**Hand-over after visit: driverless counterbalanced stacker**

The customer builds warehouse trucks and sells them to factories and distribution halls. Their buyers can't staff pallet moves between production and racking. They want a driverless, battery-powered counterbalanced stacker, 200 a year.

**Work**
- 2,000 kg on the forks, load centre 500 mm.
- Pallets 800 x 1,200 and 1,000 x 1,200 mm. Fork spacing is changed by hand.
- Sets pallets on a rack beam at 1.9 m. Lifts at 0.1 m/s laden.
- Travels at 1.6 m/s laden and 2 m/s empty.
- About 15 pallets an hour through an eight-hour shift. The chargers on site give 48 V and 45 A. A full charge may take six hours.
- Stops within 10 mm of its mark at a rack.

**Site**
- Dry, dusty halls with concrete floors, and people on foot in the same aisles.
- Doors 3.2 m high. Parking bays 1.2 m wide and 2.9 m long. Aisles 3.3 m, in which it must turn with an 800 x 1,200 pallet taken lengthwise.
- A 4 degree ramp joins two halls. It must be crossed laden.
- The floor over the cellar limits the empty truck to 4 t.

**Standards**
- ISO 3691-4 for driverless trucks, ISO 22915-2 for stability.

**Money and maker**
- Parts and labour should stay within EUR 30,000 a truck.
- The customer is a steel fabricator with a machine shop. Tooling has to pay back over 200 trucks a year, so they won't spend more than EUR 15,000 on the tool for any one piece.

---

**What the load does to the truck**

Heights are from the floor and lengths from the rear skirt. The load wheels stand close behind the forks: axle at 1,315, fork face at 1,479. The load centre is then 664 ahead of the axle, and the rated load tips with 2,000 x 0.664 = 1,330 kg m.

My sum of the parts is 3,360 kg, centred 625 behind the axle. That resists with 2,100 kg m, 1.58 times the load's moment. The drive wheel, 990 behind the load axle, bears about 2,100 kg empty but only 780 kg laden. Each load wheel bears about 2,290 kg laden. That light laden tail governs traction and braking.

**One wheel that drives and steers**

Two driven load wheels would grip better when laden, but they need two motors and two gearboxes. The cost aim decides for one bought vertical drive unit: 4 kW, 20:1, with a 250 x 130 wheel.

- Level travel laden takes about 2% of 5,360 kg, or 1.05 kN. The rated 205 N m gives 1.64 kN at the tread.
- Turning the wheel on the spot takes about 20.9 kN x 0.6 x 130/4 mm = 410 N m. A 750 W servo through 50:1 and a 95:19 gear pair gives 500 N m rated and 1,500 peak.

The wheel steers 90 degrees each way, so the truck pivots about the middle of its load axle. The rear corner swings at 1,380 and the pallet's far corner at 1,421. With 200 to spare that needs an aisle of 3.0 m.

A second pinion on the ring gear drives the steering encoder, so the servo's gearbox play does not enter the reading. The drive hangs from a 40 plate on ten M12 screws. The bearing seat and both pilot bores are milled in that plate in one set-up, which sets the gear centres.

**Ballast: slab steel, far back**

With a 4 t limit, ballast has to earn its place by lever. A single cast counterweight needs a large pattern and heavy foundry work. Flame-cut S235 slab, 160 thick, is denser than iron and needs no tool. Eight blocks stand beside the drive in two stacks, and the upper four reach in behind the motor. A 100 kg tail weight and two cast-iron skirt corners sit at the very rear.

**A two-stage mast under a 3.2 m door**

To clear a 1.9 m beam by 50, with a pallet's fork openings 100 high, the forks must rise about 1,960. In a single-stage mast the top carriage roller would then reach 2,870. With the navigation lidar 410 above that, the truck stands 3.3 m and misses the door. So an inner mast rises 1,050 and two leaf chains double it to 2,100.

One central ram would bend the top plate with about 47.5 kN x 590/4 = 7 kN m. Two rams close behind the rails cut that to about 23.8 kN x 70 mm = 1.7 kN m each.

- Thrust: 2 x (2,000 + 260) + 320 kg = 47.5 kN, on two 50 mm rods: 12.1 MPa.
- The relief valve opens at 14 MPa, about 2,380 kg on the forks. The truck tips at about 3,160.
- Taken as a 50 mm rod over its full 3,268, a raised ram buckles at 59 kN. It sees 27.5.
- The pump's 14 L/min raises the forks at 119 mm/s.
- Each 180-deep rail takes about 8 kN m, or 47 MPa.
- Each chain carries 11 kN and breaks at 75.

**Forks, carriage and load wheels**

Each 40 x 122 fork, in 42CrMo4, sees 9.81 kN x 520 mm, about 157 MPa in its shank. Spring pins lock the forks at four spacings, from 400 to 700 outside.

The load wheels run on hollow 42CrMo4 stub axles with two 6310 bearings each. At the bearing shoulder, 22.5 kN x 58 mm on a 50/28 section gives 118 MPa. The bore passes a hexagon shaft to a spring brake inboard of the frame plate. The chain sheaves use the same bearing.

**Stopping with people about**

The three spring brakes give 9.1 kN at the treads, so a laden stop is 1.7 m/s2: 0.95 m from 1.8 m/s. That holds hood first with the forks low. Forks first, such a stop could lift the tail, the more so with the load raised. So forks first, or above 300 of lift, the safety controller allows 0.3 m/s and brakes with the drive wheel first.

Two scanners hang under the rear corners and one in the middle, just behind the load axle. Two shut valves in series hold the load.

**Skins and frame at 200 a year**

Frame and mast are cut plate and sawn channel, welded; holes are drilled in jigs. Covers are laser-cut and folded sheet. An injection mould for a hood over a metre high would far exceed the tooling limit, so the hood is vacuum-formed ABS with routed openings. Only the small camera visor is moulded.

**Cables that move**

Two 9 mm cables cross the mast on a pulley at a radius of 72, eight diameters, with a sprung sleeve to keep them taut. The lidar's cable hangs in a loop. The lift hose bends at 90; it allows 85. The side covers carry no leads, so they come off freely.

**Assembly and service**

The chassis is welded and painted, then takes the load wheels and drive. The ballast is stacked before the mast goes on. The mast arrives complete with rams, carriage and forks, and bolts on with shims at its side lugs. Battery, front wall, electrics and power pack follow, then backrest and lidar arch, the lower covers, the hood and last the upper covers, which hide the hood's screws. The battery lifts straight out once its lid and two bolts are off and its plug is pulled.

**Check against the brief**

- 2,000 kg at 500: met by calculation. An evenly laden pallet taken lengthwise has its centre at 600, where the same moment allows only 2,000 x 664/764 = 1,740 kg. The safety controller can't see which way a pallet lies, so it refuses more unless the truck's order says crosswise, weighing it by the lift pressure. The customer must say whether heavier pallets are taken lengthwise; those would need more slab on a longer tail.
- Beam at 1.9 m: met; a raised pallet's feet are near 2,090.
- Lift speed: met, 0.119 m/s.
- Travel speed: met hood first, 1.8 and 2.2 m/s. Missed forks first, 0.3 m/s, and down the ramp, 1 m/s. Can the customer's routes run hood first except up the ramp, turning at the racks and at the ramp's foot and head?
- Pallets and hand-set forks: met, 400 to 700 outside. The lowered forks' top is at 90, which leaves 10 in the pallets' openings.
- Shift: to be tested. 205 Ah at 48 V is 9.8 kWh, 1.2 kW on average. Fifteen full lifts an hour take about 0.3 kW and the 24 V side 0.3 at most, which leaves about 0.6 for travel and steering. Fifteen pallets an hour also leave 240 s for each, and forks-first stretches run at 0.3 m/s. Whether time and charge suffice isn't shown: both have to be worked out from the customer's route lengths.
- Charge: 205/45 = 4.6 h, met. The truck's charge relay closes only on 24 V from the charger's plug, and the site's chargers may give 48 V alone. So a small 24 V mains supply, to be wired to that plug, comes with each truck. Someone has to plug it in.
- Stop within 10 mm: to be tested.
- Door, bay and aisle: met, at 2,901 high (3,001 with the forks 200 up for travel), 1,050 x 2,579, and 3.0 m.
- Ramp: missed if it is long, otherwise to be tested, and possible only with the forks uphill. It needs 4.7 kN; grip gives 6.1 that way and 3.0 the other. So it climbs laden at 0.3 m/s. At the wheel that is 590 N m, under the 820 peak but nearly three times the rated 205, so a long ramp may overheat the motor. The customer must give its length, which sets how long the motor has to bear that; a long one needs a larger drive unit. Coming down hood first, the slope takes 3.7 of the brakes' 9.1 kN, so a stop from 1.8 m/s needs 1.6 m, yet at the ramp's foot the scan beam meets the floor 1.1 m ahead. So it comes down at 1 m/s, which needs 0.5 m and leaves 0.6 s for scanners and brakes to act. The safety controller can't feel a slope, and allows more than 1 m/s only where the computer's map shows level floor.
- 4 t: met, at 3,360 kg by my sum. The first truck must be weighed.
- ISO 22915-2: to be tested. I expect it to stand a 20% tilt laden for travel, where 18 is asked. At 3,000 kg with the same centre it would fail. If the first truck has less than 2,100 kg m, it needs more slab and, as its tail is full, a longer tail; bay and aisle each leave about 300 for that. Neither this tail nor the larger drive unit for a long ramp is in the model.
- ISO 3691-4: to be tested. The stop button on the hood is out of reach from the fork end, so each outer mast rail has one too, at a height of 1,000. The wheel guards end at 124, as at the scan height of 102 they could clip the field. The pallet limit and the ramp speed both rest on the word of the computer, which is no safety part. Whether the standard lets that pass must be settled before release.
- Dust: to be tested. Bearings are sealed. The fan would blow the halls' dust over the electrics, so it draws through a filter outside the front wall, whose mat is changed with the right upper cover off. The mat takes some of the fan's air, and the cooling needs a new sum.
- EUR 30,000 and the tooling limit: not costed. Prices for parts and tools, and the labour hours, have to be added up before release. Slab ballast, one drive unit, the formed hood and shared bearings serve both limits.

The carriage keeps the ISO 2328 span of 407 but has square lips and pin holes, so forks from stock may not fit.

design.py (build123d, millimetres) builds the pieces and their assembly, and ends with product, the parts list, where each made piece names the folder of its shop programs. Its other words: bodies: what moves as one, the first standing still; joins: how the copies of a body hold; joints: a tree, each at 0 in the pose drawn; after: joints that move first; holds_by: the pair that keeps a setting, or hand, or load; stops: copies that meet at the end of a range; couples: gears, screws, belts and cables; rolls: how it runs on the floor; springs: their two ends; cables: drawn only; order: each copy with the way it comes from, and how far; show: about six seconds of the product at work; along: threaded on before the wire is fixed; carries: the load of its use; yearly: how many are made in a year; spec: the ratings, loads, sizes and flows of such a product; drives: what moves each axis; tools: tool points with their payload. Part 1 of 5:

FILE: design.py
"""Driverless counterbalanced stacker, 2000 kg. x runs across, y toward the forks, z up; y = 0 is the rear skirt."""
from functools import cache
from math import acos, atan2, cos, degrees, hypot, pi, radians, sin, sqrt, tan

from build123d import *


# Envelope
LENGTH, WIDTH, PAYLOAD, LIFT, LOAD_CENTRE = 2579, 1050, 2000, 2100, 500
FORK_T, FORK_W, FORK_L = 40, 122, 1100
FORK_FACE, STROKE = LENGTH - FORK_L, LIFT / 2
SIDES = (1, -1)

# Chassis
PLATE, THIN_PLATE = 25, 20
FLOOR_Z, FLOOR_X, FLOOR_END = 180, 480, 1250
FLOOR_TOP = FLOOR_Z + PLATE
CORNER_D = 130
REAR_Y, REAR_TOP = CORNER_D + THIN_PLATE, 435
WELL_X, SHELF_Z, SHELF_T, SHELF_GAP, SLEW_PILOT = 215, 397, 40, 3, 3
SHELF_TOP, SHELF_SCREWS = SHELF_Z + SHELF_T, [(WELL_X + PLATE / 2, y) for y in range(180, 550, 90)]
BULKHEAD_Y, FRONT_PLATE_Y, MAST_X = 595, 935, 360
LUG_SHIM, LUG_HOLE, FOOT_HOLE = 3, 20, 24  # room for the scatter of two weldments, between them and round their bolts
BAY_Y, FRAME_X = BULKHEAD_Y + PLATE, MAST_X + LUG_SHIM
BLOCK_T, BLOCK_LAYERS, BLOCK_X, BLOCK_Y = 160, 4, (252, 488), (172, 583)
LOWER_LAYERS, ARM_X, ARM_Y = 2, (20, 400), (120, 225)  # the blocks above them have an arm behind the traction motor
STACK_TOP, DECK_SHIM = FLOOR_TOP + BLOCK_LAYERS * BLOCK_T, 5  # shims bring the stacks level with the bulkhead
DECK_Z, DECK_T, DECK_X, DECK_Y = STACK_TOP + DECK_SHIM, 10, 430, (205, 650)
DECK_TOP = DECK_Z + DECK_T
TAIL_T, TAIL_X, TAIL_Z, TAIL_BOLTS = 120, 205, (145, 405), [(x, z) for x in (-170, 170) for z in (220, 350)]
TIE_RODS = [(320, 250), (320, 520)]
FOOT_AT, FOOT_D, FOOT_GAP, FOOT_SEAT, FOOT_SHIM = (275, 235), 130, 15, 79, 10  # the shims come out as the drive wheel wears, and the screw then still ends under the ballast
BATTERY_SIZE, BATTERY_POLE, BATTERY_BOLTS = (600, 275, 560), (190, 250), [(-70, 700), (70, 700)]
BATTERY_SOCKET, PLUG_L, PLUG_IN = (145, 205), 105, 25  # along the battery's top
LID_T, LID_X, LID_SCREWS = 3, 318, [(x, y) for x in (-190, 190) for y in (637, FRONT_PLATE_Y + THIN_PLATE / 2)]
LID_NOTCH = (60, 825)  # half its width, and its end: a hand pulls the battery plug through it
CABLE_WAY, LEAD_WAY, LOOM_Z = (331, 349), 280, 902  # hose and looms pass beside the lid, so that the battery lifts out
BUSH_D, BUSH_L, CLIP_TAB, SCANNER_CLIPS, BRAKE_CLIPS = 25, 15, 2, [(396, 300), (260, 557)], [(238, 1150), (238, 720)]
FRONT_SCANNER_AT, FRONT_CLIPS = (0, 1165), [(90, 1000), (90, 720)]
LOOM_POST_AT, LOOM_POST_T = (-76, 1070, 890), 12

# Skirt
SEAM_X, SEAM, SKIRT_Z, LIP_Z, BEVEL_Z, RIM_Z, HORN_Z, HORN_X = 215, 4, 172, 128, 410, 440, 616, 447
BEVEL_R, PANEL_T, PANEL_SCREWS = 6, 5, [(x, CORNER_D + THIN_PLATE / 2) for x in (-160, 0, 160)]
CORNER_BOLTS, CORNER_POCKET, POCKET_DEPTH = [(290, 416), (400, 416), (460, 240), (460, 340)], (258, 440, 212, 398), 96
DISH_AT, DISH_D, DISH_Z, DISH_H, DISH_FLOOR = (408, 86), 164, 114, 24, 8
SCANNER_D, SCANNER_NECK, SCAN_Z = 82, 52, 102
DISH_POST_L, DISH_SHIM, POST_SEAT_D = 35, 3, 20  # the shims under the posts are picked, 1 to 5 thick, to level the scan plane
POST_SEAT_Z = DISH_Z + DISH_H + DISH_POST_L + DISH_SHIM
DISH_POSTS, SCANNER_SCREWS = [(48, 25), (28, -46), (-28, -46), (-48, 25)], [(-34, 0), (34, 0)]

# Side covers
GUARD_T, GUARD_EDGE, GUARD_POCKET, GUARD_HOLE = 25, 4, (133, 17), (1150, 164)  # the pocket in its back, by radius and depth, clears the wheel
COVER_X, COVER_T, COVER_R = WIDTH / 2 - GUARD_T, 3, 4
CREASE, FACET_LEAN = ((655, 822), (1350, 462)), 13
SHOULDER, SHOULDER_SLOPE, SHOULDER_R = (680, 958), 17.5, 16
CHINE_Z, CHINE_LEAN, SILL_Z = 188, 35, 112
COVER_POSTS, GUARD_POSTS, POST_D = [(655, 763)], [(1125, 222), (1275, 320)], 30
SHOULDER_SCREWS, SILL_SCREW = (60, 520), (460, 400)
UPPER_X, UPPER_T, EDGE_W = 494, 2, 20
UPPER_FOOT, UPPER_PEAK, UPPER_LEAN, UPPER_SLOPE, UPPER_R = (128, 620), (655, 1608), 11, 13, 110
UPPER_SCREWS = [(509, 1527), (578, 913)]
LOUVRE_AT, LOUVRE_SIZE, LOUVRE_PITCH, LOUVRES, LOUVRE_SLOPE = (492, 1412), (140, 11), 20, 6, 9
FLAP_AT, FLAP_SIZE, FLAP_GAP = (461, 1295), (82, 52), 2.5
SOCKET_D, SOCKET_L, SOCKET_FLANGE, SOCKET_SCREWS = 44, 26, 4, [(-50, 0), (50, 0)]

# Hood: u across its face, v up the face, w out of it
HOOD_T, FACE_Z, FACE_LEAN, RIM_AT, RIM_LEAN = 3.5, 562, 11, (50, 445), 22.5
FACE_W, FACE_H, FACE_R, BEVEL_ANGLE = 776, 1035, 45, 55
HOOD_X, HOOD_DRAFT, ROOF_V, ROOF_SLOPE, EAVE = 416, 3, 1050, 24, 54
PAD_X, PAD_D, PAD_V = 436, 88, 1025
RECESS_V, RECESS_SIZE, RECESS_D = 700, (424, 352), 30
SCREEN_V, SCREEN_SIZE, SCREEN_CUT = 738, (316, 196), (266, 166)
SCREEN_STUDS = [(u, SCREEN_V + v) for u in (-146, 146) for v in (-70, 70)]
BUTTON_V, BUTTON_U = 600, (-99, -33, 33, 99)
SLOT_W, SIDE_SLOT, LOWER_SLOT = 11, (170, 720, 230), (0, 540, 70)  # in the recess: u, v and length
LIGHT_V, LIGHT_SIZE, LIGHT_STUDS = 47, (480, 26), (-200, 200)
BROW_V, BROW_OUT, BROW_T, BROW_BED, BROW_DRAFT, BROW_SCREWS = 950, 125, 3, 0.05, 1.5, [(u, v) for u in (-32, 32) for v in (-16, 24)]
HOOD_SCREWS, BRACKET_T = [(237, 960), (450, 1495)], 6
FACE = Plane((0, 0, FACE_Z), (1, 0, 0), (0, -cos(radians(FACE_LEAN)), sin(radians(FACE_LEAN)))).location
RIM = Plane((0, *RIM_AT), (1, 0, 0), (0, -cos(radians(RIM_LEAN)), sin(radians(RIM_LEAN)))).location

# Front wall and electrics
WALL_T, WALL_X, WALL_TOP, WALL_SCREWS = 3, 470, 1602, [(x, 585) for x in (-390, -220, 220, 390)]
HEAT_T, HEAT_GAP, HEAT_X, HEAT_Z = 8, 18, 385, (935, 1570)
PANEL_Y, GROMMETS = BAY_Y - HEAT_GAP - HEAT_T, [(x, LOOM_Z) for x in (-sum(CABLE_WAY) / 2, sum(CABLE_WAY) / 2, LEAD_WAY)]
HEAT_SCREWS = [(x, z) for x in (-365, 365) for z in (955, 1550)]
FAN_AT, FAN, FAN_HOLES, FILTER_T = (535, 1400), 92, 82.5, 6
UNITS = {  # centre x and z; width, height and depth
    "Traction controller": (110, 1060, 230, 165, 80), "Pump controller": (-170, 1060, 230, 165, 80), "Contactor": (320, 1010, 60, 80, 70),
    "Main fuse": (320, 1150, 40, 100, 40), "Fuse block": (190, 1192, 90, 70, 40), "Steering controller": (270, 1300, 150, 100, 55), "Converter": (60, 1280, 170, 100, 50),
    "Computer": (-210, 1470, 230, 130, 70), "Safety controller": (10, 1470, 140, 110, 70), "Router": (165, 1460, 100, 80, 35), "Sounder": (295, 1470, 70, 70, 40),
    "Charge relay": (-335, 1200, 50, 70, 55), "Hood connector": (60, 1372, 110, 50, 50), "Buffer": (45, 1186, 120, 70, 60)}
SAFETY_PORTS, SAFETY_PITCH = 9, 14  # in each of the safety controller's two rows
BOARD_AT, BOARD_SIZE, BOARD_T = (-175, 1295), (260, 110), 1.6
BOARD_HOLES = [(u, 49) for u in (-124, -85, 0, 62, 124)] + [(u, -49) for u in (-124, -72, -25, 25, 65, 124)]
TERMINALS = {  # place along the lower or the upper edge
    1: (-50, -1), 2: (-65, 1), 3: (-45, 1), 4: (-25, 1), 5: (25, 1), 6: (45, 1), 7: (-105, 1), 8: (80, 1), 9: (100, 1), 10: (0, -1), 11: (-95, -1), 12: (45, -1), 13: (90, -1)}
PACK_AT, PACK_FEET = (-310, 360), [(u, v) for u in (-100, 100) for v in (-70, 70)]

# Drive and steering
DRIVE_Y, DRIVE_D, DRIVE_W, GEARBOX_X = 325, 250, 130, (73, 148)
MODULE, RING_TEETH, PINION_TEETH, GEAR_Z, GEAR_W, BACKLASH = 3, 95, 19, 330, 30, 0.2
MESH = MODULE * (RING_TEETH + PINION_TEETH) / 2
SLEW_D, SLEW_RACE, SLEW_BORE, SLEW_H, OUTER_PCD, INNER_PCD = 310, 256, 192, 35, 285, 222
SHELF_BORE, SERVO_PILOT, ENCODER_PILOT, ENCODER_Z, SET_SCREW, E_CLIP_T = 200, 80, 66, 340, 5, 1
PINION_BORE, KEY_W, KEY_TO, ENCODER_W, ENCODER_HUB, SET_SCREW_Z, SHAFT_FLAT = 25, 8, 15.8, 14, 28, 26, 4
ENCODER_ANGLE, LUG_W, LUG_R, STOP_X, STOP_W = 150, 24, 172, 158, 36

# Load wheels
AXLE_Y, WHEEL_D, WHEEL_W, HUB_D, WHEEL_X = 1315, 250, 120, 200, 392
BEARING_BORE, BEARING_D, BEARING_W, BEARING_GRIP = 50, 110, 27, 0.03  # 6310 in an N7 seat
STUB_FLANGE, STUB_FLANGE_T, STUB_SPIGOT, STUB_PCD, STUB_BORE = 120, 18, 62, 92, 28
AXLE_CLIP_D, AXLE_CLIP_T = 47, 2  # DIN 471 50
HUB_CAP_D, HUB_CAP_T, HUB_CAP_PCD, HUB_BOSS_D, HUB_BOSS_H = 160, 10, 134, 76, 3
BRAKE_D, BRAKE_L, BRAKE_PCD, ROTOR_FLOOR = 150, 85, 134, 72
SHAFT_AF, SHAFT_PLAY, SHAFT_FLOAT = 22, 0.2, 2  # its play across the flats in both sockets, and along them
DRIVER_D, DRIVER_H, DRIVER_SOCKET, CHIP_ROOM = 36, 16, 23, 3  # the boss inside the hub cap
CAP_D, CAP_T, CAP_MOUTH, PAD_MOUTH = 62, 10.7, 23, 24.4

# Mast
MAST_Y, RAIL_W, RAIL_H, RAIL_T, INNER_X = 1190, 180, 55, 15, 295
RAIL_BACK, RAIL_FRONT = MAST_Y - RAIL_W / 2, MAST_Y + RAIL_W / 2
TIE_Y, TIE_T, TIE_Z = 965, 30, 2060
MAST_Z, TOP_Z, TOP_T, TOP_X = FLOOR_TOP + PLATE, 2448, 40, 385
MAST_TOP, INNER_Z = TOP_Z + TOP_T, MAST_Z + 10
ROLLER_D, COLLAR, SHIM, COLLAR_D, STOP_Z = 149.6, 12, 1, 64, 2420  # graded rollers and the shims behind them set the mast's play
STOP_GAP = 5  # the rams end the stroke; the stop screws only keep the mast together without them
INNER_ROLLERS, CARRIAGE_ROLLERS = (335, STOP_Z - 8 - STOP_GAP - ROLLER_D / 2 - STROKE), (335, 835)
INNER_TIES, INNER_TIE_H = (264, 720), 100  # the lower tie is the home switch's target
FOOT_BOLTS = [(x, y) for x in (-120, 120) for y in (1120, 1215)]
LUG_BOLTS = [(1072, z) for z in (590, 670, 750)]
BAND_Z, BAND_H, BAND_T, GUSSET_SIZE, PAD_SIZE = 1077, 130, 8, (77, 68), (72, 50, 10)
RAM_AT, BARREL_D, BORE_D, ROD_D, HEAD_Z = (305, 1030), 70, 60, 50, 2281
WELD_BEVEL, BEAD_ROOM, WIPER_MOUTH = 4, 3, 55.5
RAM_FOOT_H, RAM_COLLAR_H, RAM_SPIGOT, PISTON_H, PORT_Z, PORT_D, PORT_THREAD = 70, 62, 8, 40, 42, 10, 15
PORT_X, PORT_FACE_D, PORT_SEAL_T, SUMP_DEPTH, BLEED_Z, BLEED_THREAD, BLEED_D, GLAND_L, STOP_TUBE = 32, 28, 2, 3, 16, 7, 2, 40, (57, 2)
GLAND_D, GLAND_H, GLAND_THREAD, GLAND_PITCH, SEAL_D, SEAL_Z, WIPER_Z, ORING_Z = 86, 28, 64, 2, 58, (8, 15), (20, 25), (-34.4, -31)
SHEAVE_AT, SHEAVE_D, TREAD_D, CHAIN_X, CHAIN_R, LOOM_X = (1110, 2358), 155, 130, 181, 72, 142
ANCHOR_RISE, ANCHOR_STUD, ANCHOR_H = 50, 140, 44  # each anchor can be drawn in 35, which takes up 3% of wear in all
FLEX_D, PULLEY_D, WINDOW_X = 9, 168, 120  # the top plate keeps the cables between the pulley's flanges
SLEEVE_HOLE, SLEEVE_TRAVEL, SLEEVE_COLLAR, SLEEVE_CLIP_D, SLEEVE_CLIP_T = 25, 25, 18, 23.9, 1.2  # DIN 471 25
SPRING_WIRE, SPRING_D, SPRING_COILS, SPRING_FREE, SPRING_L = 2.5, 38, 7, 140, 80  # 76 N as fitted
HEIGHT_SIZE, EYE_L = (76, 76, 120), 30
HEIGHT_AT, HOME_AT, TEE_AT, SMALL_SCREWS = (-113, SHEAVE_AT[0] + CHAIN_R), (20, 1108), (0, 1030), (-48, 48)
CREEP_LIFT, SWITCH_X, SWITCH_D, SWITCH_L, SWITCH_GAP, SWITCH_POST_T = 300, 252, 18, 56, 4, 8
SWITCH_Z, SWITCH_POST_Y = INNER_Z + CREEP_LIFT / 2, RAIL_BACK - 24  # the inner rail's end passes the height switch at that lift
ARCH_T, ARCH_Y, ARCH_W, ARCH_Z, ARCH_SLOPE, KNEE_Z = 6, 930, 64, 2706, 58, 2545
ARCH_SCREWS, LIDAR_Y, LIDAR_EARS, LAMP_AT, LAMP_EARS, EYE_Z = (982, 1012), 905, 78, (360, 1072), 76, 2517
MAST_LOOM, RAIL_CLIP_X, RAIL_CLIPS = (-250, 1086), 264, (350, 1030, 1710, 2390)
MAST_BUTTON_Z, BUTTON_BOX = 1000, (72, 72, 50)

# Carriage: ISO 2328 class 2A, with square lips and holes for the latch in place of its bevel and notches
FORK_Z, FORK_X, FORK_RANGE, SHANK_TOP, HEEL_R, TIP_T, TAPER_L = 50, 139, (139, 289), 590, 26, 14, 550
GROOVE, TIP_SENSOR_L, FORK_HOLES = 8, 40, [(-FORK_T / 2, 515), (-FORK_T / 2, 200), (200, FORK_T / 2)]
BAR_T, BAR_H, BAR_SPAN, LIP_T, LIP_H = 40, 90, 407, 16, 13
BAR_FACE, BAR_Z = FORK_FACE - FORK_T, FORK_Z + 76
BAR_BACK, BAR_TOP = BAR_FACE - BAR_T, BAR_Z + BAR_SPAN
UPPER_BAR_X, LOWER_BAR_X, CHEEK_X, HOOK_W, LATCH_PITCH = 485, 355, 230, 100, 50
LATCH_Y, ANCHOR_Z = BAR_BACK + 12, 690
HOOP_T, HOOP_W, HOOP_TOP, HOOP_R, HOOP_Z, RUNG_Z, RUNG_PITCH = 8, 60, 1168, 64, 268, 692, 122
MID_BAR_Z, MID_BAR_H, CARRIAGE_UNITS = 276, 30, {"Pallet camera": 400, "Load sensor": 340}
HOOP_SCREWS = (MID_BAR_Z + MID_BAR_H / 2, 465, 500)

# Threads: pitch, clearance hole
PITCH = {3: 0.5, 4: 0.7, 5: 0.8, 6: 1, 8: 1.25, 10: 1.5, 12: 1.75, 16: 2, 16.66: 1.337, 18: 1, 20: 2.5, 25: 1.5}
CLEAR = {3: 3.4, 4: 4.5, 5: 5.5, 6: 6.6, 8: 9, 10: 11, 12: 13.5, 16: 17.5, 20: 22}
G38 = 16.66
UP, DOWN, BASE = (0, 0, 1), (0, 0, -1), (Align.CENTER, Align.CENTER, Align.MIN)


# Modelling helpers

def at(point, up=UP, across=None):
    """A place whose z axis points along up."""
    return Plane(origin=tuple(point), x_dir=across, z_dir=up).location


def lengthwise(x):
    """For plates drawn in y and z, whose thickness runs from x toward +x."""
    return Plane.YZ.offset(x).location


def crosswise(y):
    """For plates drawn in x and z, whose thickness runs from y toward -y."""
    return Plane.XZ.offset(-y).location


def handed(side, x, t):
    """The right or left place of a lengthwise plate whose inner face is x from the middle."""
    return lengthwise(x if side > 0 else -x - t)


def both(points):
    return [(s * p[0], *p[1:]) for s in SIDES for p in points]


def level(points, z):
    return [(*p, z) for p in points]


def ring(pcd, count, start=0, centre=(0, 0)):
    return [(centre[0] + pcd / 2 * cos(radians(start + 360 * k / count)), centre[1] + pcd / 2 * sin(radians(start + 360 * k / count))) for k in range(count)]


def mirrored(half):
    """A whole outline from its right half."""
    return [*half, *[(-p[0], *p[1:]) for p in reversed(half)]]


def outline(points):
    """A polygon; a third number rounds that corner."""
    with BuildSketch() as sketch:
        Polygon(*[p[:2] for p in points], align=None)
        for p in points:
            if len(p) > 2:
                fillet(sketch.vertices().sort_by_distance((*p[:2], 0))[0], p[2])
    return sketch.sketch


def oblong(u0, u1, v0, v1, r=0):
    return outline([(u, v, r) if r else (u, v) for u, v in ((u0, v0), (u1, v0), (u1, v1), (u0, v1))])


def turn(points, mode=Mode.ADD):
    """Revolves a profile of (radius, z) about z."""
    revolve(Plane.XZ * outline(points), Axis.Z, mode=mode)


def boss(points, d, height, along=UP, mode=Mode.ADD):
    with Locations(*[at(p, along) for p in points]):
        Cylinder(d / 2, height, align=BASE, mode=mode)


def block(x0, x1, y0, y1, z0, z1, r=0, mode=Mode.ADD):
    extrude(Pos(0, 0, z0) * oblong(x0, x1, y0, y1, r), z1 - z0, dir=UP, mode=mode)


def drill(points, d, depth, along=DOWN):
    boss(points, d, depth, along, Mode.SUBTRACT)


def tap(points, m, depth, along=DOWN):
    """A thread at its major diameter, and the core hole three pitches deeper."""
    drill(points, m, depth, along)
    drill(points, round((m - PITCH[m]) * 20) / 20, depth + 3 * PITCH[m], along)


def countersink(points, m, depth, along=DOWN, sunk=0.3):
    mouth = 1.12 * m + sunk
    drill(points, CLEAR[m], depth, along)
    with Locations(*[at(p, along) for p in points]):
        Cone(mouth, CLEAR[m] / 2, mouth - CLEAR[m] / 2, align=BASE, mode=Mode.SUBTRACT)


def gear_outline(teeth):
    """Involute teeth, 20 degrees, the first one on +x."""
    pitch, pressure = MODULE * teeth / 2, radians(20)
    base, root, tip = pitch * cos(pressure), pitch - 1.25 * MODULE, pitch + MODULE
    half = lambda r: (pi * MODULE / 2 - BACKLASH) / (2 * pitch) + tan(pressure) - pressure - tan(acos(base / r)) + acos(base / r)
    start = max(base, root)
    radii = [start + (tip - start) * (k / 5) ** 1.5 for k in range(6)]
    spot = lambda r, a: Vector(r * cos(a), r * sin(a))
    edges = []
    for k in range(teeth):
        a, step = 2 * pi * k / teeth, 2 * pi / teeth
        edges += [Edge.make_spline([spot(r, a + s * half(r)) for r in radii]) for s in SIDES]
        edges.append(Edge.make_three_point_arc(spot(tip, a - half(tip)), spot(tip, a), spot(tip, a + half(tip))))
        edges.append(Edge.make_three_point_arc(spot(root, a + half(start)), spot(root, a + step / 2), spot(root, a + step - half(start))))
        if start > root:
            edges += [Edge.make_line(spot(root, a + s * half(start)), spot(start, a + s * half(start))) for s in SIDES]
    return Face(Wire(edges))


# Sheet metal. A bend is (from, to, angle, radius): its line is the middle of the allowance, what lies to its left moves, and a positive angle folds up.

def k_factor(radius, t):
    return 0.38 if radius <= t else 0.43 if radius <= 3 * t else 0.5


def allowance(angle, radius, t):
    return radians(abs(angle)) * (radius + k_factor(radius, t) * t)


def setback(angle, radius, t):
    """How much nearer the bend line lies than the corner in which the outer faces meet."""
    return (radius + t) * tan(radians(abs(angle)) / 2) - allowance(angle, radius, t) / 2


def swing(bend, t, share=1):
    """Carries the flat beyond a bend, or a line part-way through it, to its folded place."""
    a, b, angle, radius = bend
    along = (Vector(b) - Vector(a)).normalized()
    left, width = Vector(-along.Y, along.X), allowance(angle, radius, t)
    pivot = Vector(a) - left * (width / 2) + Vector(0, 0, t + radius if angle > 0 else -radius)
    return Location(pivot) * Location((0, 0, 0), tuple(along), angle * share) * Location(-pivot - left * (width * share))


def bend_onto(plane, radius, t):
    """A point and the direction of the line, and the angle, of the downward bend that lays a flange's underside on plane."""
    m = plane.z_dir
    left, angle = Vector(m.X, m.Y).normalized(), -degrees(acos(m.Z))
    reach = (m.dot(plane.origin) - radius + radius * m.Z) / hypot(m.X, m.Y) + allowance(angle, radius, t) / 2
    return left * reach, Vector(left.Y, -left.X), angle


def fold(blank, t, base, bends):
    """Folds a flat blank."""
    zones = []
    for a, b, angle, radius in bends:
        frame, width = Plane(Vector(a), Vector(b) - Vector(a), UP), allowance(angle, radius, t)
        zones.append((frame, width, frame * oblong(0, (Vector(b) - Vector(a)).length, -width / 2, width / 2)))
    flats = blank.cut(*[zone for _, _, zone in zones]).faces()
    placed, solids = [(next(f for f in flats if f.is_inside(base)), Location())], []
    for bend, (frame, width, zone) in zip(bends, zones):
        strip, cuts = Compound(blank.intersect(zone).faces()), []
        for share in (0, 0.25, 0.5, 0.75, 1):
            probe = frame.to_local_coords(strip) & oblong(-9000, 9000, (share - 0.5) * width - 0.001, (share - 0.5) * width + 0.001)
            box = Compound(probe.faces()).bounding_box()
            cuts.append((share, box.min.X, box.max.X))
        beside = lambda face, cut, way: face.is_inside(frame.from_local_coords(((cut[1] + cut[2]) / 2, way * (width / 2 + 0.05), 0)))
        place = next(p for f, p in placed if beside(f, cuts[0], -1))
        placed.append((next(f for f in flats if beside(f, cuts[-1], 1)), place * swing(bend, t)))
        sections = [swing(bend, t, s) * frame.location * Wire.make_polygon([(u, (s - 0.5) * width, w) for u, w in ((u0, 0), (u1, 0), (u1, t), (u0, t))]) for s, u0, u1 in cuts]
        if max(abs(c[k] - cuts[0][k]) for c in cuts for k in (1, 2)) < 0.01:
            pivot = Axis(frame.from_local_coords((0, -width / 2, t + bend[3] if bend[2] > 0 else -bend[3])), frame.x_dir * (1 if bend[2] > 0 else -1))
            solids.append(place * Solid.revolve(Face(sections[0]), abs(bend[2]), pivot))
        else:
            solids.append(place * Solid.make_loft(sections))
    solids += [place * Solid.extrude(face, (0, 0, t)) for face, place in placed]
    return solids[0].fuse(*solids[1:], tol=0.01)


def pierce(blank, points, d):
    return blank.cut(*[Pos(*p) * Face(Wire.make_circle(d / 2)) for p in points])


def unfolded(place, point):
    """Where a point lies in the flat of the flange that stands at place."""
    return tuple((place.inverse() * Pos(*point)).position)[:2]


# Hood

HOOD_DEPTH = 420


def hood_side(x, inset=0):
    """The hood's drafted right side, x from the middle where it would meet the face."""
    normal = Vector(cos(radians(HOOD_DRAFT)), 0, sin(radians(HOOD_DRAFT)))
    return Plane(Vector(x, 0, 0) - normal * inset, (0, 1, 0), normal)


def hood_wedge(profile, x, inset):
    """A side view of (v, w), between the two drafted sides."""
    with BuildPart() as part:
        extrude(Plane.YZ * outline(profile), WIDTH / 2, both=True)
        split(bisect_by=hood_side(x, inset), keep=Keep.BOTTOM)
        split(bisect_by=hood_side(x, inset), keep=Keep.BOTTOM, objects=mirror(part.part, Plane.YZ, mode=Mode.PRIVATE))
    return part.part


def bevelled(width, height, r, depth, angle, inset):
    """A frustum that widens behind a rounded rectangle on w = 0, with all its faces moved in by inset."""
    back = inset * tan(radians(90 - angle) / 2)
    grow = depth * tan(radians(angle))
    with BuildPart() as part:
        with GridLocations(width - 2 * r, height - 2 * r, 2, 2):
            Cone(r - back + grow, r - back, depth, align=(Align.CENTER, Align.CENTER, Align.MAX))
        for plane, half, length in ((Plane.XZ, width / 2 - back, height - 2 * r), (Plane.YZ, height / 2 - back, width - 2 * r)):
            extrude(plane * outline(mirrored([(half + grow, -depth), (half, 0)])), length / 2, both=True)
    return Pos(0, 0, -inset) * part.part


@cache
def hood_skin(inset):
    """The hood's outside as a solid (inset 0), or its inside, in the coordinates of its face."""
    rise, shift = tan(radians(ROOF_SLOPE)), inset / cos(radians(ROOF_SLOPE))
    roof = lambda v, depth: (v + depth * rise - shift, -depth)
    with BuildPart() as nose:
        add(hood_wedge([(-300, 10), roof(ROOF_V, -10), roof(ROOF_V, HOOD_DEPTH), (-300, -HOOD_DEPTH)], HOOD_X, inset))
        eave = Vector(HOOD_X - EAVE, ROOF_V, 0), Vector(1, 1, rise - 0.09).normalized()
        for s in SIDES:
            point, normal = (Vector(s * v.X, v.Y, v.Z) for v in eave)
            split(bisect_by=Plane(point - normal * inset, z_dir=normal), keep=Keep.BOTTOM)
        fillet([e for e in nose.edges() if e.center().Y > FACE_H / 2 and e.bounding_box().size.Z > 100], 30 - inset)
        add(Pos(0, FACE_H / 2) * bevelled(FACE_W, FACE_H, FACE_R, HOOD_DEPTH - 20, BEVEL_ANGLE, inset), mode=Mode.INTERSECT)
        creases = [e for e in nose.edges() if e.bounding_box().min.Z > -inset - 0.01]
        creases += [e for e in nose.edges() if e.bounding_box().max.Z < -inset - 1 and e.bounding_box().min.Z > -150 and e.center().Y > FACE_R]
        creases += [e for e in nose.edges() if e.geom_type not in (GeomType.LINE, GeomType.CIRCLE) and e.center().Y < FACE_R and e.center().Z > -HOOD_DEPTH + 30]
        fillet(creases, 12 - inset)
    with BuildPart() as pad:
        front = PAD_D + inset
        add(hood_wedge([(80 + inset * tan(radians(22.5)), -front, 25 - inset), (*roof(PAD_V - PAD_D * rise, front), 110 - inset), roof(PAD_V - PAD_D * rise, HOOD_DEPTH),
                        (80 + inset * tan(radians(22.5)) - HOOD_DEPTH + front, -HOOD_DEPTH)], PAD_X, inset))
        fillet([e for e in pad.edges() if abs(e.center().X) > HOOD_X and e.center().Z > -HOOD_DEPTH + 1], 11 - inset)
    with BuildPart() as skin:
        add(nose.part)
        add(pad.part)
        fillet([e for e in skin.edges(Select.NEW) if abs(e.center().X) > HOOD_X - EAVE and e.center().Z > 1 - HOOD_DEPTH and e.center().Y > FACE_R], 8 + inset)
        width, height = (size - 2 * RECESS_D * tan(radians(40)) for size in RECESS_SIZE)
        add(Pos(0, RECESS_V, -RECESS_D) * Rot(180, 0, 0) * bevelled(width, height, 14, RECESS_D + 10, 40, -inset), mode=Mode.SUBTRACT)
        rim = lambda w: [e for e in skin.edges() if abs(e.center().X) < RECESS_SIZE[0] / 2 + 20 and abs(e.center().Y - RECESS_V) < RECESS_SIZE[1] / 2 + 20 and abs(e.center().Z - w) < 0.01]
        fillet(rim(-inset), 12 - inset)
        fillet(rim(-inset - RECESS_D), 8 + inset)
    return skin.part


def hood_screw_places():
    """On the hood's outside, under the upper side covers."""
    side = Plane(FACE * hood_side(PAD_X).location)
    spots = [Vector(side.origin.X - (side.z_dir.Y * (y - side.origin.Y) + side.z_dir.Z * (z - side.origin.Z)) / side.z_dir.X, y, z) for y, z in HOOD_SCREWS]
    return [at((s * p.X, p.Y, p.Z), (s * side.z_dir.X, side.z_dir.Y, side.z_dir.Z)) for s in SIDES for p in spots]


HOOD_FACE = RIM.inverse() * FACE
HOOD_OPENINGS = {  # outline, and the depths between which it is cut
    "screen opening": (Pos(0, SCREEN_V) * RectangleRounded(*SCREEN_CUT, 6), RECESS_D, RECESS_D + HOOD_T + 1), "finger grip": (Pos(0, -14) * RectangleRounded(130, 16, 6), 3, 22),
    **{f"{hand} slot": (Pos(s * SIDE_SLOT[0], SIDE_SLOT[1]) * RectangleRounded(SLOT_W, SIDE_SLOT[2], 5), RECESS_D, RECESS_D + HOOD_T + 1) for s, hand in zip(SIDES, ("right", "left"))},
    "lower slot": (Pos(*LOWER_SLOT[:2]) * RectangleRounded(LOWER_SLOT[2], SLOT_W, 5), 10, RECESS_D + HOOD_T + 1)}


def hood_holes():
    """Round holes as (place in the hood, diameter)."""
    floor = [((u, BUTTON_V), 22.5) for u in BUTTON_U] + [(p, CLEAR[4]) for p in SCREEN_STUDS]
    face = [((u, LIGHT_V), CLEAR[4]) for u in LIGHT_STUDS] + [((u, BROW_V + v), CLEAR[4]) for u, v in BROW_SCREWS] + [((0, LIGHT_V), 12), ((0, BROW_V), 16)]
    return ([(HOOD_FACE * Pos(*p, -RECESS_D), d) for p, d in floor] + [(HOOD_FACE * Pos(*p, 0), d) for p, d in face]
            + [(RIM.inverse() * place, CLEAR[6]) for place in hood_screw_places()])


def make_hood():
    with BuildPart() as part:
        add(HOOD_FACE * hood_skin(0))
        add(HOOD_FACE * hood_skin(HOOD_T), mode=Mode.SUBTRACT)
        split(bisect_by=Plane.XY)
        for opening, _, depth in HOOD_OPENINGS.values():
            extrude(HOOD_FACE * opening, -depth, mode=Mode.SUBTRACT)
        for place, d in hood_holes():
            with Locations(place):
                Cylinder(d / 2, 3 * HOOD_T, mode=Mode.SUBTRACT)
    return part.part


BROW_PLACE = FACE * Pos(0, BROW_V, BROW_BED) * Rot(-90 - BROW_DRAFT, 0, 0)
BROW_MOUTH = Plane((0, 0, -38), (1, 0, 0), (0, 0.42, 1))


def brow_body(inset):
    """The visor as a solid, z up the hood's face and -y out of it; it runs on below its mouth."""
    with BuildPart() as part:
        with BuildSketch(Plane.XY.offset(-70)):
            add(outline(mirrored([(120, 0, 9), (82, -BROW_OUT, 9)])))
            offset(amount=70 * tan(radians(BROW_DRAFT)) - inset)
        extrude(amount=180, taper=BROW_DRAFT)
        split(bisect_by=Plane((0, 0, 86), z_dir=(0, -0.37, 1)).offset(-inset), keep=Keep.BOTTOM)
        fillet(part.faces().sort_by(Axis.Z)[-1].edges(), 5 - inset)
    return part.part


def make_brow():
    with BuildPart() as part:
        add(brow_body(0))
        add(brow_body(BROW_T), mode=Mode.SUBTRACT)
        split(bisect_by=BROW_MOUTH)
        for (u, v), d in [*[(p, CLEAR[4]) for p in BROW_SCREWS], ((0, 0), 16)]:
            with Locations(BROW_PLACE.inverse() * FACE * Pos(u, BROW_V + v)):
                Cylinder(d / 2, 4 * BROW_T, mode=Mode.SUBTRACT)
    return part.part


def hood_bracket(k):
    """Place, bend angle and reach of the bracket under hood screw k; the lower ones stand on the deck, the upper on the front wall."""
    screw = Plane(hood_screw_places()[k])
    mount = at((0, BAY_Y - WALL_T - BRACKET_T, 0), (0, 1, 0)) if k % 2 else at((0, 0, DECK_TOP + BRACKET_T), DOWN)
    point, along, angle = bend_onto(Plane(mount.inverse() * screw.offset(-HOOD_T - BRACKET_T).location), BRACKET_T, BRACKET_T)
    hole, left = Vector(unfolded(mount * swing((point, point + along, angle, BRACKET_T), BRACKET_T), screw.origin)), Vector(-along.Y, along.X)
    reach = (hole - point).dot(left)
    return mount * at(hole - left * reach, UP, left), angle, reach


def flat_hood_bracket(k):
    _, angle, reach = hood_bracket(k)
    return pierce(oblong(-55, reach + 14, -20, 20, 4), [(reach, 0)], 6), BRACKET_T, (-30, 0), [((0, 21), (0, -21), angle, BRACKET_T)]


def make_lower_hood_bracket():
    with BuildPart() as part:
        add(fold(*flat_hood_bracket(0)))
    return part.part


def make_upper_hood_bracket():
    with BuildPart() as part:
        add(fold(*flat_hood_bracket(1)))
    return part.part


# Skirt

def skirt_corner_casting():
    """Cast iron, a part of the counterweight. Every face along y has draft."""
    # It meets the side cover in an upright seam
    x0, draft = SEAM_X + SEAM / 2, CORNER_D * tan(radians(1.2))
    with BuildPart() as part:
        extrude(Pos(0, 0, LIP_Z - 10) * outline([(x0 + draft, 0), (464, 0, 55), (467, 92, 25), (COVER_X - 0.3, 118, 6), (COVER_X, CORNER_D), (x0, CORNER_D)]), HORN_Z, dir=UP)
        profile = [(-1, LIP_Z + draft), (CORNER_D, LIP_Z), (CORNER_D, HORN_Z), (116, HORN_Z - 1), (88, 500, 150), (-1, BEVEL_Z - 1)]
        extrude(Plane.YZ * outline(profile), WIDTH, mode=Mode.INTERSECT)
        seat = lambda y, grow: Plane.XZ.offset(-y) * outline([(0, RIM_Z - grow), (HORN_X + grow, RIM_Z - grow, 90 + grow), (HORN_X + grow, HORN_Z + 20), (0, HORN_Z + 20)])
        loft([seat(-1, draft), seat(CORNER_D + 1, 0)], ruled=True, mode=Mode.SUBTRACT)  # the hood's seat
        bevel = [f for f in part.faces() if f.bounding_box().min.Z > BEVEL_Z - 2 and f.normal_at().Y < -0.5]
        fillet([e for f in bevel for e in f.edges() if e.center().X > x0 + 10 and (e.bounding_box().size.Z > 1 or e.center().Z < RIM_Z)], BEVEL_R)
        with BuildPart(mode=Mode.SUBTRACT) as field:  # the scanner's dish hangs in it
            extrude(Pos(0, 0, LIP_Z - 10) * outline([(x0 + 10, -2), (WIDTH, -2), (WIDTH, CORNER_D + 2), (315, CORNER_D + 2), (290, 50, 60)]), 100, dir=UP)
            split(bisect_by=Plane((0, CORNER_D, SKIRT_Z), z_dir=(0, draft, CORNER_D)), keep=Keep.BOTTOM)
            fillet([e for e in field.faces().sort_by(Axis.Z)[-1].edges() if e.bounding_box().max.X < 320], 4)
    return part.part


def skirt_corner_pocket():
    with BuildPart() as part:
        extrude(crosswise(CORNER_D) * oblong(*CORNER_POCKET, 20), POCKET_DEPTH, dir=(0, -1, 0), taper=2)
        fillet(part.faces().sort_by(Axis.Y)[0].edges(), 10)
    return part.part


POST_SEATS, POST_THREAD = [(DISH_AT[0] + u, DISH_AT[1] + v, POST_SEAT_Z) for u, v in DISH_POSTS], 19


def make_right_skirt_corner():
    with BuildPart() as part:
        add(skirt_corner_casting())
        add(skirt_corner_pocket(), mode=Mode.SUBTRACT)
        tap([(x, CORNER_D, z) for x, z in CORNER_BOLTS], 16, 30, (0, -1, 0))
        drill(POST_SEATS, POST_SEAT_D, POST_SEAT_Z - SKIRT_Z)  # spot faces on one level, square to the back
        tap(POST_SEATS, 8, POST_THREAD, UP)
    return part.part


def make_left_skirt_corner():
    with BuildPart() as part:
        add(mirror(make_right_skirt_corner(), Plane.YZ, mode=Mode.PRIVATE))
    return part.part


def flat_skirt_panel():
    t, r, half = PANEL_T, PANEL_T, SEAM_X - SEAM / 2
    lean, rise = setback(45, r, t), RIM_Z - BEVEL_Z
    foot, first = LIP_Z + setback(90, r, t), BEVEL_Z - lean
    second = first + rise * sqrt(2) - 2 * lean
    flat = lambda y: second + y - rise - lean
    blank = pierce(oblong(-half, half, foot - 35, flat(REAR_Y), 3), [(x, flat(y)) for x, y in PANEL_SCREWS], CLEAR[8])
    return blank, t, (0, 300), [((-half - 1, first), (half + 1, first), -45, r), ((-half - 1, second), (half + 1, second), -45, r), ((half + 1, foot), (-half - 1, foot), -90, r)]


def make_skirt_panel():
    with BuildPart() as part:
        add(fold(*flat_skirt_panel()))
    return part.part


def make_scanner_dish():
    # The scanner hangs through it, and sweeps below the posts and the side covers' sills
    r, pocket, neck = DISH_D / 2, SCANNER_D / 2 + 1, SCANNER_NECK / 2 + 1
    with BuildPart() as part:
        turn([(neck, 0), (r - 16, 0), (r, 10), (r, DISH_H - 2), (r - 2, DISH_H), (pocket + 1, DISH_H), (pocket, DISH_H - 1), (pocket, DISH_FLOOR), (neck, DISH_FLOOR)])
        countersink(level(DISH_POSTS, 0), 6, DISH_H, UP)
        countersink(level(SCANNER_SCREWS, 0), 5, DISH_FLOOR, UP)
    return part.part


# Side covers, drawn in y and z

SHOULDER_PLANE = Plane((0, *SHOULDER), (1, 0, 0), (0, sin(radians(SHOULDER_SLOPE)), cos(radians(SHOULDER_SLOPE))))
COVER_PLACE = lengthwise(COVER_X - COVER_T)


def shoulder_z(y):
    return SHOULDER[1] - (y - SHOULDER[0]) * tan(radians(SHOULDER_SLOPE))


def shoulder_screw_places():
    return [SHOULDER_PLANE.location * Pos(s * (FRAME_X + PLATE / 2), v) for s in SIDES for v in SHOULDER_SCREWS]


def flat_lower_cover():
    t, r = COVER_T, COVER_R
    a, b = Vector(CREASE[0]), Vector(CREASE[1])
    way = (b - a).normalized()
    crease = (tuple(a - way * 15)[:2], tuple(b + way * 15)[:2], -FACET_LEAN, r)
    facet = COVER_PLACE * swing(crease, t)
    point, along, angle = bend_onto(Plane(facet.inverse() * SHOULDER_PLANE.location), SHOULDER_R, t)
    round_w = round(allowance(angle, SHOULDER_R, t) / 2) + 4
    on_line = lambda y, past=0: tuple(point + along * ((y - point.X) / along.X) + Vector(-along.Y, along.X) * past)[:2]
    shoulder = (on_line(a.X - 10), on_line(b.X - 10), angle, SHOULDER_R)
    top = facet * swing(shoulder, t)
    inner = lambda y: unfolded(top, (FRAME_X + 3, y, shoulder_z(y)))
    rear, nose, sill_end = CORNER_D + 1, b.X - 35, 640
    knee = CHINE_Z - 22
    chine = ((1162, CHINE_Z), (rear - 1, CHINE_Z), -CHINE_LEAN, r)
    sill = ((sill_end - 11, knee), (rear + 44, knee), CHINE_LEAN, r)
    face = COVER_PLACE * swing(chine, t) * swing(sill, t)
    heel = unfolded(face, (COVER_X, 0, SILL_Z))[1] + setback(90, r, t)
    tuck = ((566, heel), (rear + 44, heel), -90, r)
    hole = unfolded(face * swing(tuck, t), (*SILL_SCREW, SILL_Z))
    blank = outline([
        (rear, knee + 8), (rear + 45, knee + 8), (rear + 45, hole[1] - 14), (565, hole[1] - 14), (565, heel + 8), (sill_end - 12, knee - 6), (sill_end - 12, knee + 10),
        (sill_end - 4, knee + 10), (sill_end - 4, knee - 10), (575, heel + 4), (575, CHINE_Z - 96), (1160, CHINE_Z - 96), (1160, CHINE_Z + 8), (1180, CHINE_Z + 8), (1260, 280),
        (b.X - 8, 280), (b.X - 8, b.Y - 30), (b.X - 2, b.Y + 30), (*on_line(b.X + 6, -round_w - 5), 28), on_line(nose, -round_w), on_line(nose, round_w), inner(nose - 15), inner(a.X + 5),
        on_line(a.X + 2, round_w), on_line(a.X + 2, -round_w), (a.X + 2, a.Y - 3), (rear, HORN_Z - 2)])
    blank = pierce(blank, [hole], CLEAR[8])
    blank = pierce(blank, GUARD_POSTS, CLEAR[10])
    blank = pierce(blank, [*COVER_POSTS, *[unfolded(top, tuple(place.position)) for place in shoulder_screw_places()[:2]]], CLEAR[6])
    return blank, t, (500, 500), [crease, shoulder, chine, sill, tuck]


@cache
def make_right_lower_cover():
    with BuildPart() as part:
        add(fold(*flat_lower_cover()))
    return part.part


def make_left_lower_cover():
    with BuildPart() as part:
        add(mirror(make_right_lower_cover(), Plane.YZ, mode=Mode.PRIVATE))
    return part.part


def upper_corner():
    """Where the upper cover's leaning rear edge meets its top edge."""
    lean, slope = tan(radians(UPPER_LEAN)), tan(radians(UPPER_SLOPE))
    z = (UPPER_PEAK[1] - (UPPER_PEAK[0] - UPPER_FOOT[0] + UPPER_FOOT[1] * lean) * slope) / (1 - lean * slope)
    return UPPER_FOOT[0] + (z - UPPER_FOOT[1]) * lean, z


def make_upper_cover():
    front, notch = UPPER_PEAK[0], 598
    with BuildPart() as part:
        extrude(outline([UPPER_FOOT, (front - 2, CREASE[0][1] + 2, 3), (front - 2, 1045, 8), (notch, 1070, 35), (notch, 1455, 15), (front, 1467, 5), (*UPPER_PEAK, 6), (*upper_corner(), UPPER_R)]), UPPER_T)
        with BuildSketch():
            with Locations(*[(LOUVRE_AT[0], LOUVRE_AT[1] + (k - (LOUVRES - 1) / 2) * LOUVRE_PITCH) for k in range(LOUVRES)]):
                RectangleRounded(*LOUVRE_SIZE, 3, rotation=LOUVRE_SLOPE)
            with Locations(FLAP_AT):  # the socket stays on the front wall when the cover comes off
                RectangleRounded(*[size + 2 * FLAP_GAP for size in FLAP_SIZE], 9 + FLAP_GAP, rotation=LOUVRE_SLOPE)
        extrude(amount=UPPER_T, mode=Mode.SUBTRACT)
        drill(level(UPPER_SCREWS, UPPER_T), CLEAR[6], UPPER_T)
    return part.part


def flat_cover_edge():
    """The return along the upper cover's rear and top edges; x = 0 where its round starts."""
    angle, r, corner = 90 - UPPER_LEAN - UPPER_SLOPE, UPPER_R - UPPER_T, Vector(upper_corner())
    tangent, width = UPPER_R * tan(radians(angle / 2)), allowance(angle, r, UPPER_T)
    blank = oblong(tangent + 4 - (corner - Vector(UPPER_FOOT)).length, width + (Vector(UPPER_PEAK) - corner).length - tangent - 8, -EDGE_W / 2, EDGE_W / 2)
    return blank, UPPER_T, (-100, 0), [((width / 2, EDGE_W), (width / 2, -EDGE_W), -angle, r)]


def make_cover_edge():
    with BuildPart() as part:
        add(fold(*flat_cover_edge()))
    return part.part


def cover_edge_place(side):
    up, out = Vector(0, sin(radians(UPPER_LEAN)), cos(radians(UPPER_LEAN))), Vector(0, -cos(radians(UPPER_LEAN)), sin(radians(UPPER_LEAN)))
    start = Vector(side * (UPPER_X - UPPER_T - EDGE_W / 2), *upper_corner()) - up * (UPPER_R * tan(radians(90 - UPPER_LEAN - UPPER_SLOPE) / 2)) - out * UPPER_T
    return at(start, out, up)


def make_cover_washer(d):
    with BuildPart() as part:
        turn([(CLEAR[6] / 2, 0), (d / 2, 0), (d / 2, 3), (d / 2 - 3, 6), (7, 6), (CLEAR[6] / 2, 6 - 7 + CLEAR[6] / 2)])
    return part.part


def make_small_cover_washer():
    return make_cover_washer(28)


def make_large_cover_washer():
    return make_cover_washer(46)


GUARD = [(1117, 124, 10), (1418, 124, 8), (1418, 185, 70), (1394, 234, 5), (1352, 236, 5), (1344, 388, 8), (1055, 388, 195), (1055, 182, 8), (1098, 152, 20)]


def guard_blank():
    with BuildPart() as part:
        extrude(outline(GUARD), GUARD_T)
        chamfer(part.faces().sort_by(Axis.Z)[-1].edges(), GUARD_EDGE)
        countersink(level(GUARD_POSTS, GUARD_T), 10, GUARD_T)  # its screws are flush and painted over
        drill([(*GUARD_HOLE, GUARD_T)], 6, GUARD_T)
    return part.part


@cache
def make_right_wheel_guard():
    with BuildPart() as part:
        add(guard_blank())
        drill([(AXLE_Y, WHEEL_D / 2, 0)], 2 * GUARD_POCKET[0], GUARD_POCKET[1], UP)
    return part.part


def make_left_wheel_guard():
    with BuildPart() as part:
        add(mirror(make_right_wheel_guard(), Plane.YZ, mode=Mode.PRIVATE))
    return part.part


# Chassis: one weldment, with the drive shelf and the deck screwed on

FOOT_PLATE_SCREWS = [(x + u, y) for x, y in (HEIGHT_AT, HOME_AT) for u in SMALL_SCREWS] + [(TEE_AT[0] + u, TEE_AT[1] + 28) for u in (-14, 14)]
SLEW_BOLTS, SERVO_AT, ENCODER_AT = ring(OUTER_PCD, 6, 0, (0, DRIVE_Y)), (0, DRIVE_Y + MESH), ring(2 * MESH, 1, ENCODER_ANGLE, (0, DRIVE_Y))[0]
SERVO_SCREWS, ENCODER_SCREWS = ring(100 * sqrt(2), 4, 45), ring(84, 2, ENCODER_ANGLE + 90)
SHELF_WAYS, BRAKE_SCREWS = both([(150, 545)]), ring(BRAKE_PCD, 3, 60)
shifted = lambda points, by: [(p[0] + by[0], p[1] + by[1]) for p in points]


def make_floor_plate():
    with BuildPart() as part:
        extrude(outline(mirrored([(WELL_X, BULKHEAD_Y - 15, 20), (WELL_X, REAR_Y), (FLOOR_X, REAR_Y), (FLOOR_X, BAY_Y), (FRAME_X, BAY_Y), (FRAME_X, FLOOR_END)])), PLATE)
        tap(level(both(TIE_RODS), PLATE), 20, PLATE)
        drill(level(FOOT_BOLTS, PLATE), FOOT_HOLE, PLATE)
        tap(level(both([FOOT_AT]), PLATE), 16, PLATE)
        tap(level(both(SCANNER_CLIPS + BRAKE_CLIPS) + FRONT_CLIPS, 0), 5, 8, UP)
        tap(level(shifted(DISH_POSTS, FRONT_SCANNER_AT), 0), 8, PLATE, UP)
        drill(level(both([RAM_AT]), PLATE), 30, PLATE)  # a key reaches the rams' screws
    return part.part

def make_rear_plate():
    with BuildPart() as part:
        extrude(outline(mirrored([(FLOOR_X, FLOOR_Z), (FLOOR_X, REAR_TOP, 10)])), THIN_PLATE)
        drill(level(both(CORNER_BOLTS), THIN_PLATE), CLEAR[16], THIN_PLATE)
        tap(level(TAIL_BOLTS, THIN_PLATE), 12, THIN_PLATE)
        tap([(x, REAR_TOP, THIN_PLATE / 2) for x, _ in PANEL_SCREWS], 8, 18, (0, -1, 0))
    return part.part


def well_wall_blank(stock=0):
    with BuildPart() as part:
        block(REAR_Y, BULKHEAD_Y, FLOOR_TOP, SHELF_Z + stock, 0, PLATE)
    return part.part


def make_well_wall():
    """Its top edge is milled. Both walls are screwed to one flat jig plate while they are welded in, which keeps these edges in one plane."""
    with BuildPart() as part:
        add(well_wall_blank())
        tap([(y, SHELF_Z, PLATE / 2) for _, y in SHELF_SCREWS], 12, 24, (0, -1, 0))
    return part.part


SHELF_BORES = {SERVO_PILOT: SERVO_AT, ENCODER_PILOT: ENCODER_AT}
SHELF_CLAMPS = both([(185, 190), (185, 480)])  # tooling holes, by which the mill holds the plate


def shelf_blank(stock=0):
    """The plate as it is cut and drilled, with stock in its two pilot bores."""
    with BuildPart() as part:
        block(-WELL_X - PLATE, WELL_X + PLATE, REAR_Y + SHELF_GAP, BULKHEAD_Y - SHELF_GAP, 0, SHELF_T, 5)
        for points, d in (([(0, DRIVE_Y)], SHELF_BORE), *[([centre], d - 2 * stock) for d, centre in SHELF_BORES.items()], (SHELF_WAYS, BUSH_D)):
            drill(level(points, SHELF_T), d, SHELF_T)
        drill(level(SLEW_BOLTS + both(SHELF_SCREWS), SHELF_T), CLEAR[12], SHELF_T)
        drill(level(SHELF_CLAMPS, SHELF_T), CLEAR[6], SHELF_T)
        tap(level(shifted(SERVO_SCREWS, SERVO_AT), SHELF_T), 8, 20)
        tap(level(shifted(ENCODER_SCREWS, ENCODER_AT), SHELF_T), 5, 12)
    return part.part


def make_drive_shelf():
    """A loose plate on ten M12 screws. The slewing ring's seat and the bores for servo and encoder are cut in one set-up, and hold the gears' centres within 0.15.
    Under the wheel's 21 kN it bends by 0.16, at 50 MPa; full traction makes that 70."""
    with BuildPart() as part:
        add(shelf_blank())
        drill([(0, DRIVE_Y, 0)], SLEW_D, SLEW_PILOT, UP)
    return part.part


def make_steering_stop():
    """The gearbox's lug meets it just past 90 degrees."""
    with BuildPart() as part:
        block(0, WELL_X - STOP_X, -STOP_W / 2, STOP_W / 2, 0, PLATE)
    return part.part


def make_bulkhead():
    with BuildPart() as part:
        block(-FLOOR_X, FLOOR_X, FLOOR_TOP, DECK_Z, 0, PLATE)
    return part.part


def make_front_plate():
    with BuildPart() as part:
        block(-FRAME_X, FRAME_X, FLOOR_TOP, DECK_TOP, 0, THIN_PLATE)
        drill(level(BATTERY_BOLTS, THIN_PLATE), CLEAR[12], THIN_PLATE)
        tap([(x, DECK_TOP, THIN_PLATE / 2) for x, y in LID_SCREWS if y > FRONT_PLATE_Y], 6, 14, (0, -1, 0))
    return part.part


def make_side_plate():
    nose, low = AXLE_Y + BRAKE_D / 2 + 5, (WHEEL_D - BRAKE_D) / 2 - 5
    with BuildPart() as part:
        extrude(outline([(BAY_Y, FLOOR_Z - 25), (1185, FLOOR_Z - 25, 20), (1245, low, 60), (nose, low, 72), (nose, 210, 60), (1305, 340, 60), (1305, shoulder_z(1305), 15),
                         (665, shoulder_z(665)), (BAY_Y, DECK_Z)]), PLATE)
        drill([(AXLE_Y, WHEEL_D / 2, PLATE)], STUB_SPIGOT + 1, PLATE)
        tap(level(ring(STUB_PCD, 6, 0, (AXLE_Y, WHEEL_D / 2)), PLATE), 12, PLATE)
        tap(level(shifted(BRAKE_SCREWS, (AXLE_Y, WHEEL_D / 2)), PLATE), 8, PLATE)
        drill(level(LUG_BOLTS, PLATE), LUG_HOLE, PLATE)
        tap([(p.position.Y, p.position.Z, PLATE / 2) for p in shoulder_screw_places()[:2]], 6, 14, (-SHOULDER_PLANE.z_dir.Y, -SHOULDER_PLANE.z_dir.Z, 0))
    return part.part


POST_L, SILL_POST_L = COVER_X - COVER_T - FRAME_X - PLATE, FLOOR_Z - SILL_Z - COVER_T


def post(length, m):
    with BuildPart() as part:
        boss([(0, 0, 0)], POST_D, length)
        tap([(0, 0, length)], m, 2.5 * m)
    return part.part


def make_guard_post():
    return post(POST_L, 10)


def make_cover_post():
    return post(POST_L, 6)


def make_sill_post():
    return post(SILL_POST_L, 8)


def make_loom_post():
    """It passes under the lift hose, and holds the mast loom above the highest that its loop comes."""
    (_, y, z), root = LOOM_POST_AT, FRONT_PLATE_Y + THIN_PLATE
    with BuildPart() as part:
        extrude(outline([(root, z - 90), (y, z - 70, 20), (y, z + 14, 3), (y - 30, z + 14, 3), (y - 45, z - 40, 15), (root, z - 40)]), LOOM_POST_T)
        tap([(y, z, LOOM_POST_T / 2)], 5, 10, (-1, 0, 0))
    return part.part


def ballast(rear):
    """Drawn for the right stack, from the outline of its rear end; the left blocks lie upside down."""
    (x0, x1), (y0, y1) = BLOCK_X, BLOCK_Y
    with BuildPart() as part:
        extrude(outline([*rear, (425, y0, 10), (425, y0 + 42, 10), (x1, y0 + 82, 10), (x1, y1, 10), (x0, y1, 10)]), BLOCK_T)
        drill(level(TIE_RODS, BLOCK_T), CLEAR[20], BLOCK_T)
    return part.part


def make_ballast_block():
    return ballast([(BLOCK_X[0], BLOCK_Y[0], 10)])


def make_upper_block():
    return ballast([(BLOCK_X[0], ARM_Y[1], 30), (ARM_X[0], ARM_Y[1], 10), (ARM_X[0], ARM_Y[0], 10), (ARM_X[1], ARM_Y[0], 10)])


def make_tail_weight():
    with BuildPart() as part:
        block(-TAIL_X, TAIL_X, *TAIL_Z, 0, TAIL_T, 15)
        countersink(level(TAIL_BOLTS, TAIL_T), 12, TAIL_T)
        tap([(0, TAIL_Z[1], TAIL_T / 2)], 16, 30, (0, -1, 0))  # for a lifting eye
    return part.part


def make_deck():
    with BuildPart() as part:
        extrude(outline(mirrored([(DECK_X, DECK_Y[0], 5), (DECK_X, BAY_Y, 5), (MAST_X - 10, BAY_Y, 5), (MAST_X - 10, DECK_Y[1], 5)])), DECK_T)
        block(-175, 175, 240, 562, 0, DECK_T, 25, Mode.SUBTRACT)
        drill(level(both(TIE_RODS), DECK_T), CLEAR[20], DECK_T)
        tap(level(WALL_SCREWS + shifted(PACK_FEET, PACK_AT), DECK_T), 8, DECK_T)
        tap(level([p for p in LID_SCREWS if p[1] < FRONT_PLATE_Y], DECK_T), 6, DECK_T)
    return part.part


def make_battery_lid():
    """Its notch is open to the rear, so that it comes off past the battery's leads."""
    (half, end), rear, front = LID_NOTCH, BAY_Y + 3, FRONT_PLATE_Y + THIN_PLATE
    with BuildPart() as part:
        extrude(outline(mirrored([(half, end, 20), (half, rear, 4), (LID_X, rear, 4), (LID_X, front, 4)])), LID_T)
        drill(level(LID_SCREWS, LID_T), CLEAR[6], LID_T)
    return part.part


FOOT_L = FLOOR_Z - FOOT_SHIM - FOOT_GAP
FOOT_PROFILE = [(13.5, 0), (24, 0), (35, 6), (48, 22), (58, 42), (FOOT_D / 2, 70), (FOOT_D / 2, 95), (35, 125), (35, FOOT_L - 1), (34, FOOT_L)]


def make_anti_tip_foot():
    # It lands at 3 degrees of lean
    with BuildPart() as part:
        turn([(CLEAR[16] / 2, FOOT_SEAT), (13.5, FOOT_SEAT), *FOOT_PROFILE, (CLEAR[16] / 2, FOOT_L)])
    return part.part


# Front wall and what it carries

FAN_SCREWS = ring(FAN_HOLES * sqrt(2), 4, 45)
SOCKETS = [at((s * WALL_X, *FLAP_AT), (s, 0, 0), (0, cos(radians(LOUVRE_SLOPE)), sin(radians(LOUVRE_SLOPE)))) for s in SIDES]


def flat_front_wall():
    t, back = WALL_T, setback(90, WALL_T, WALL_T)
    side, foot, top, place = WALL_X - back, DECK_TOP + back, WALL_TOP - back, crosswise(BAY_Y)
    right, left = ((side, 1562), (side, 884), 90, t), ((-side, 884), (-side, 1562), 90, t)
    sole, ledge = ((DECK_X - 9, foot), (-DECK_X + 9, foot), 90, t), ((-side + 7, top), (side - 7, top), 90, t)
    point, _, angle = bend_onto(Plane((place * swing(ledge, t)).inverse() * RIM * Pos(0, 0, -2 - t)), t, t)
    flap = ((-side, point.Y), (side, point.Y), angle, t)
    across = lambda y: unfolded(place * swing(right, t), (WALL_X, y, 0))[0]
    down = lambda y: unfolded(place * swing(sole, t), (0, y, DECK_TOP))[1]
    y, z = FLAP_AT
    ear = [(across(484), z - 60, 10), (across(y - 64), z - 42, 10), (across(y - 64), z + 30, 10), (across(484), z + 50, 10)]  # it carries a socket
    blank = outline(mirrored([(DECK_X - 10, down(570), 4), (DECK_X - 10, foot + 9), (side - 8, foot + 9), (side - 8, 885), (across(484), 885, 4), *ear, (across(484), 1561, 4), (side - 8, 1561),
                              (side - 8, point.Y + 8), (440, point.Y + 8), (362, point.Y + 80, 15)]))
    blank = pierce(blank, [(x, down(y)) for x, y in WALL_SCREWS], CLEAR[8])
    blank = pierce(blank, HEAT_SCREWS + both([(across(y), z) for y, z in UPPER_SCREWS]), 8.7)  # clinch standoffs M6
    blank = pierce(blank, both(shifted([(0, 0), *ring(34, 6), *ring(68, 12)], (across(FAN_AT[0]), FAN_AT[1]))), 11.5)  # grilles
    blank = pierce(blank, shifted(FAN_SCREWS, (across(FAN_AT[0]), FAN_AT[1])), CLEAR[4])
    blank = pierce(blank, both([(across(y), z)]), SOCKET_D + 1)
    blank = pierce(blank, both([(across(p.position.Y), p.position.Z) for p in [SOCKETS[0] * Pos(*hole) for hole in SOCKET_SCREWS]]), CLEAR[4])
    return pierce(blank, GROMMETS, 44), t, (0, 1200), [ledge, flap, sole, right, left]


def make_front_wall():
    with BuildPart() as part:
        add(fold(*flat_front_wall()))
    return part.part


def unit_screws(name):
    _, _, w, h, _ = UNITS[name]
    return [(u * (w / 2 + 6.5), v) for u in SIDES for v in ((-h / 2 + 12, h / 2 - 12) if w > 200 else (0,))]
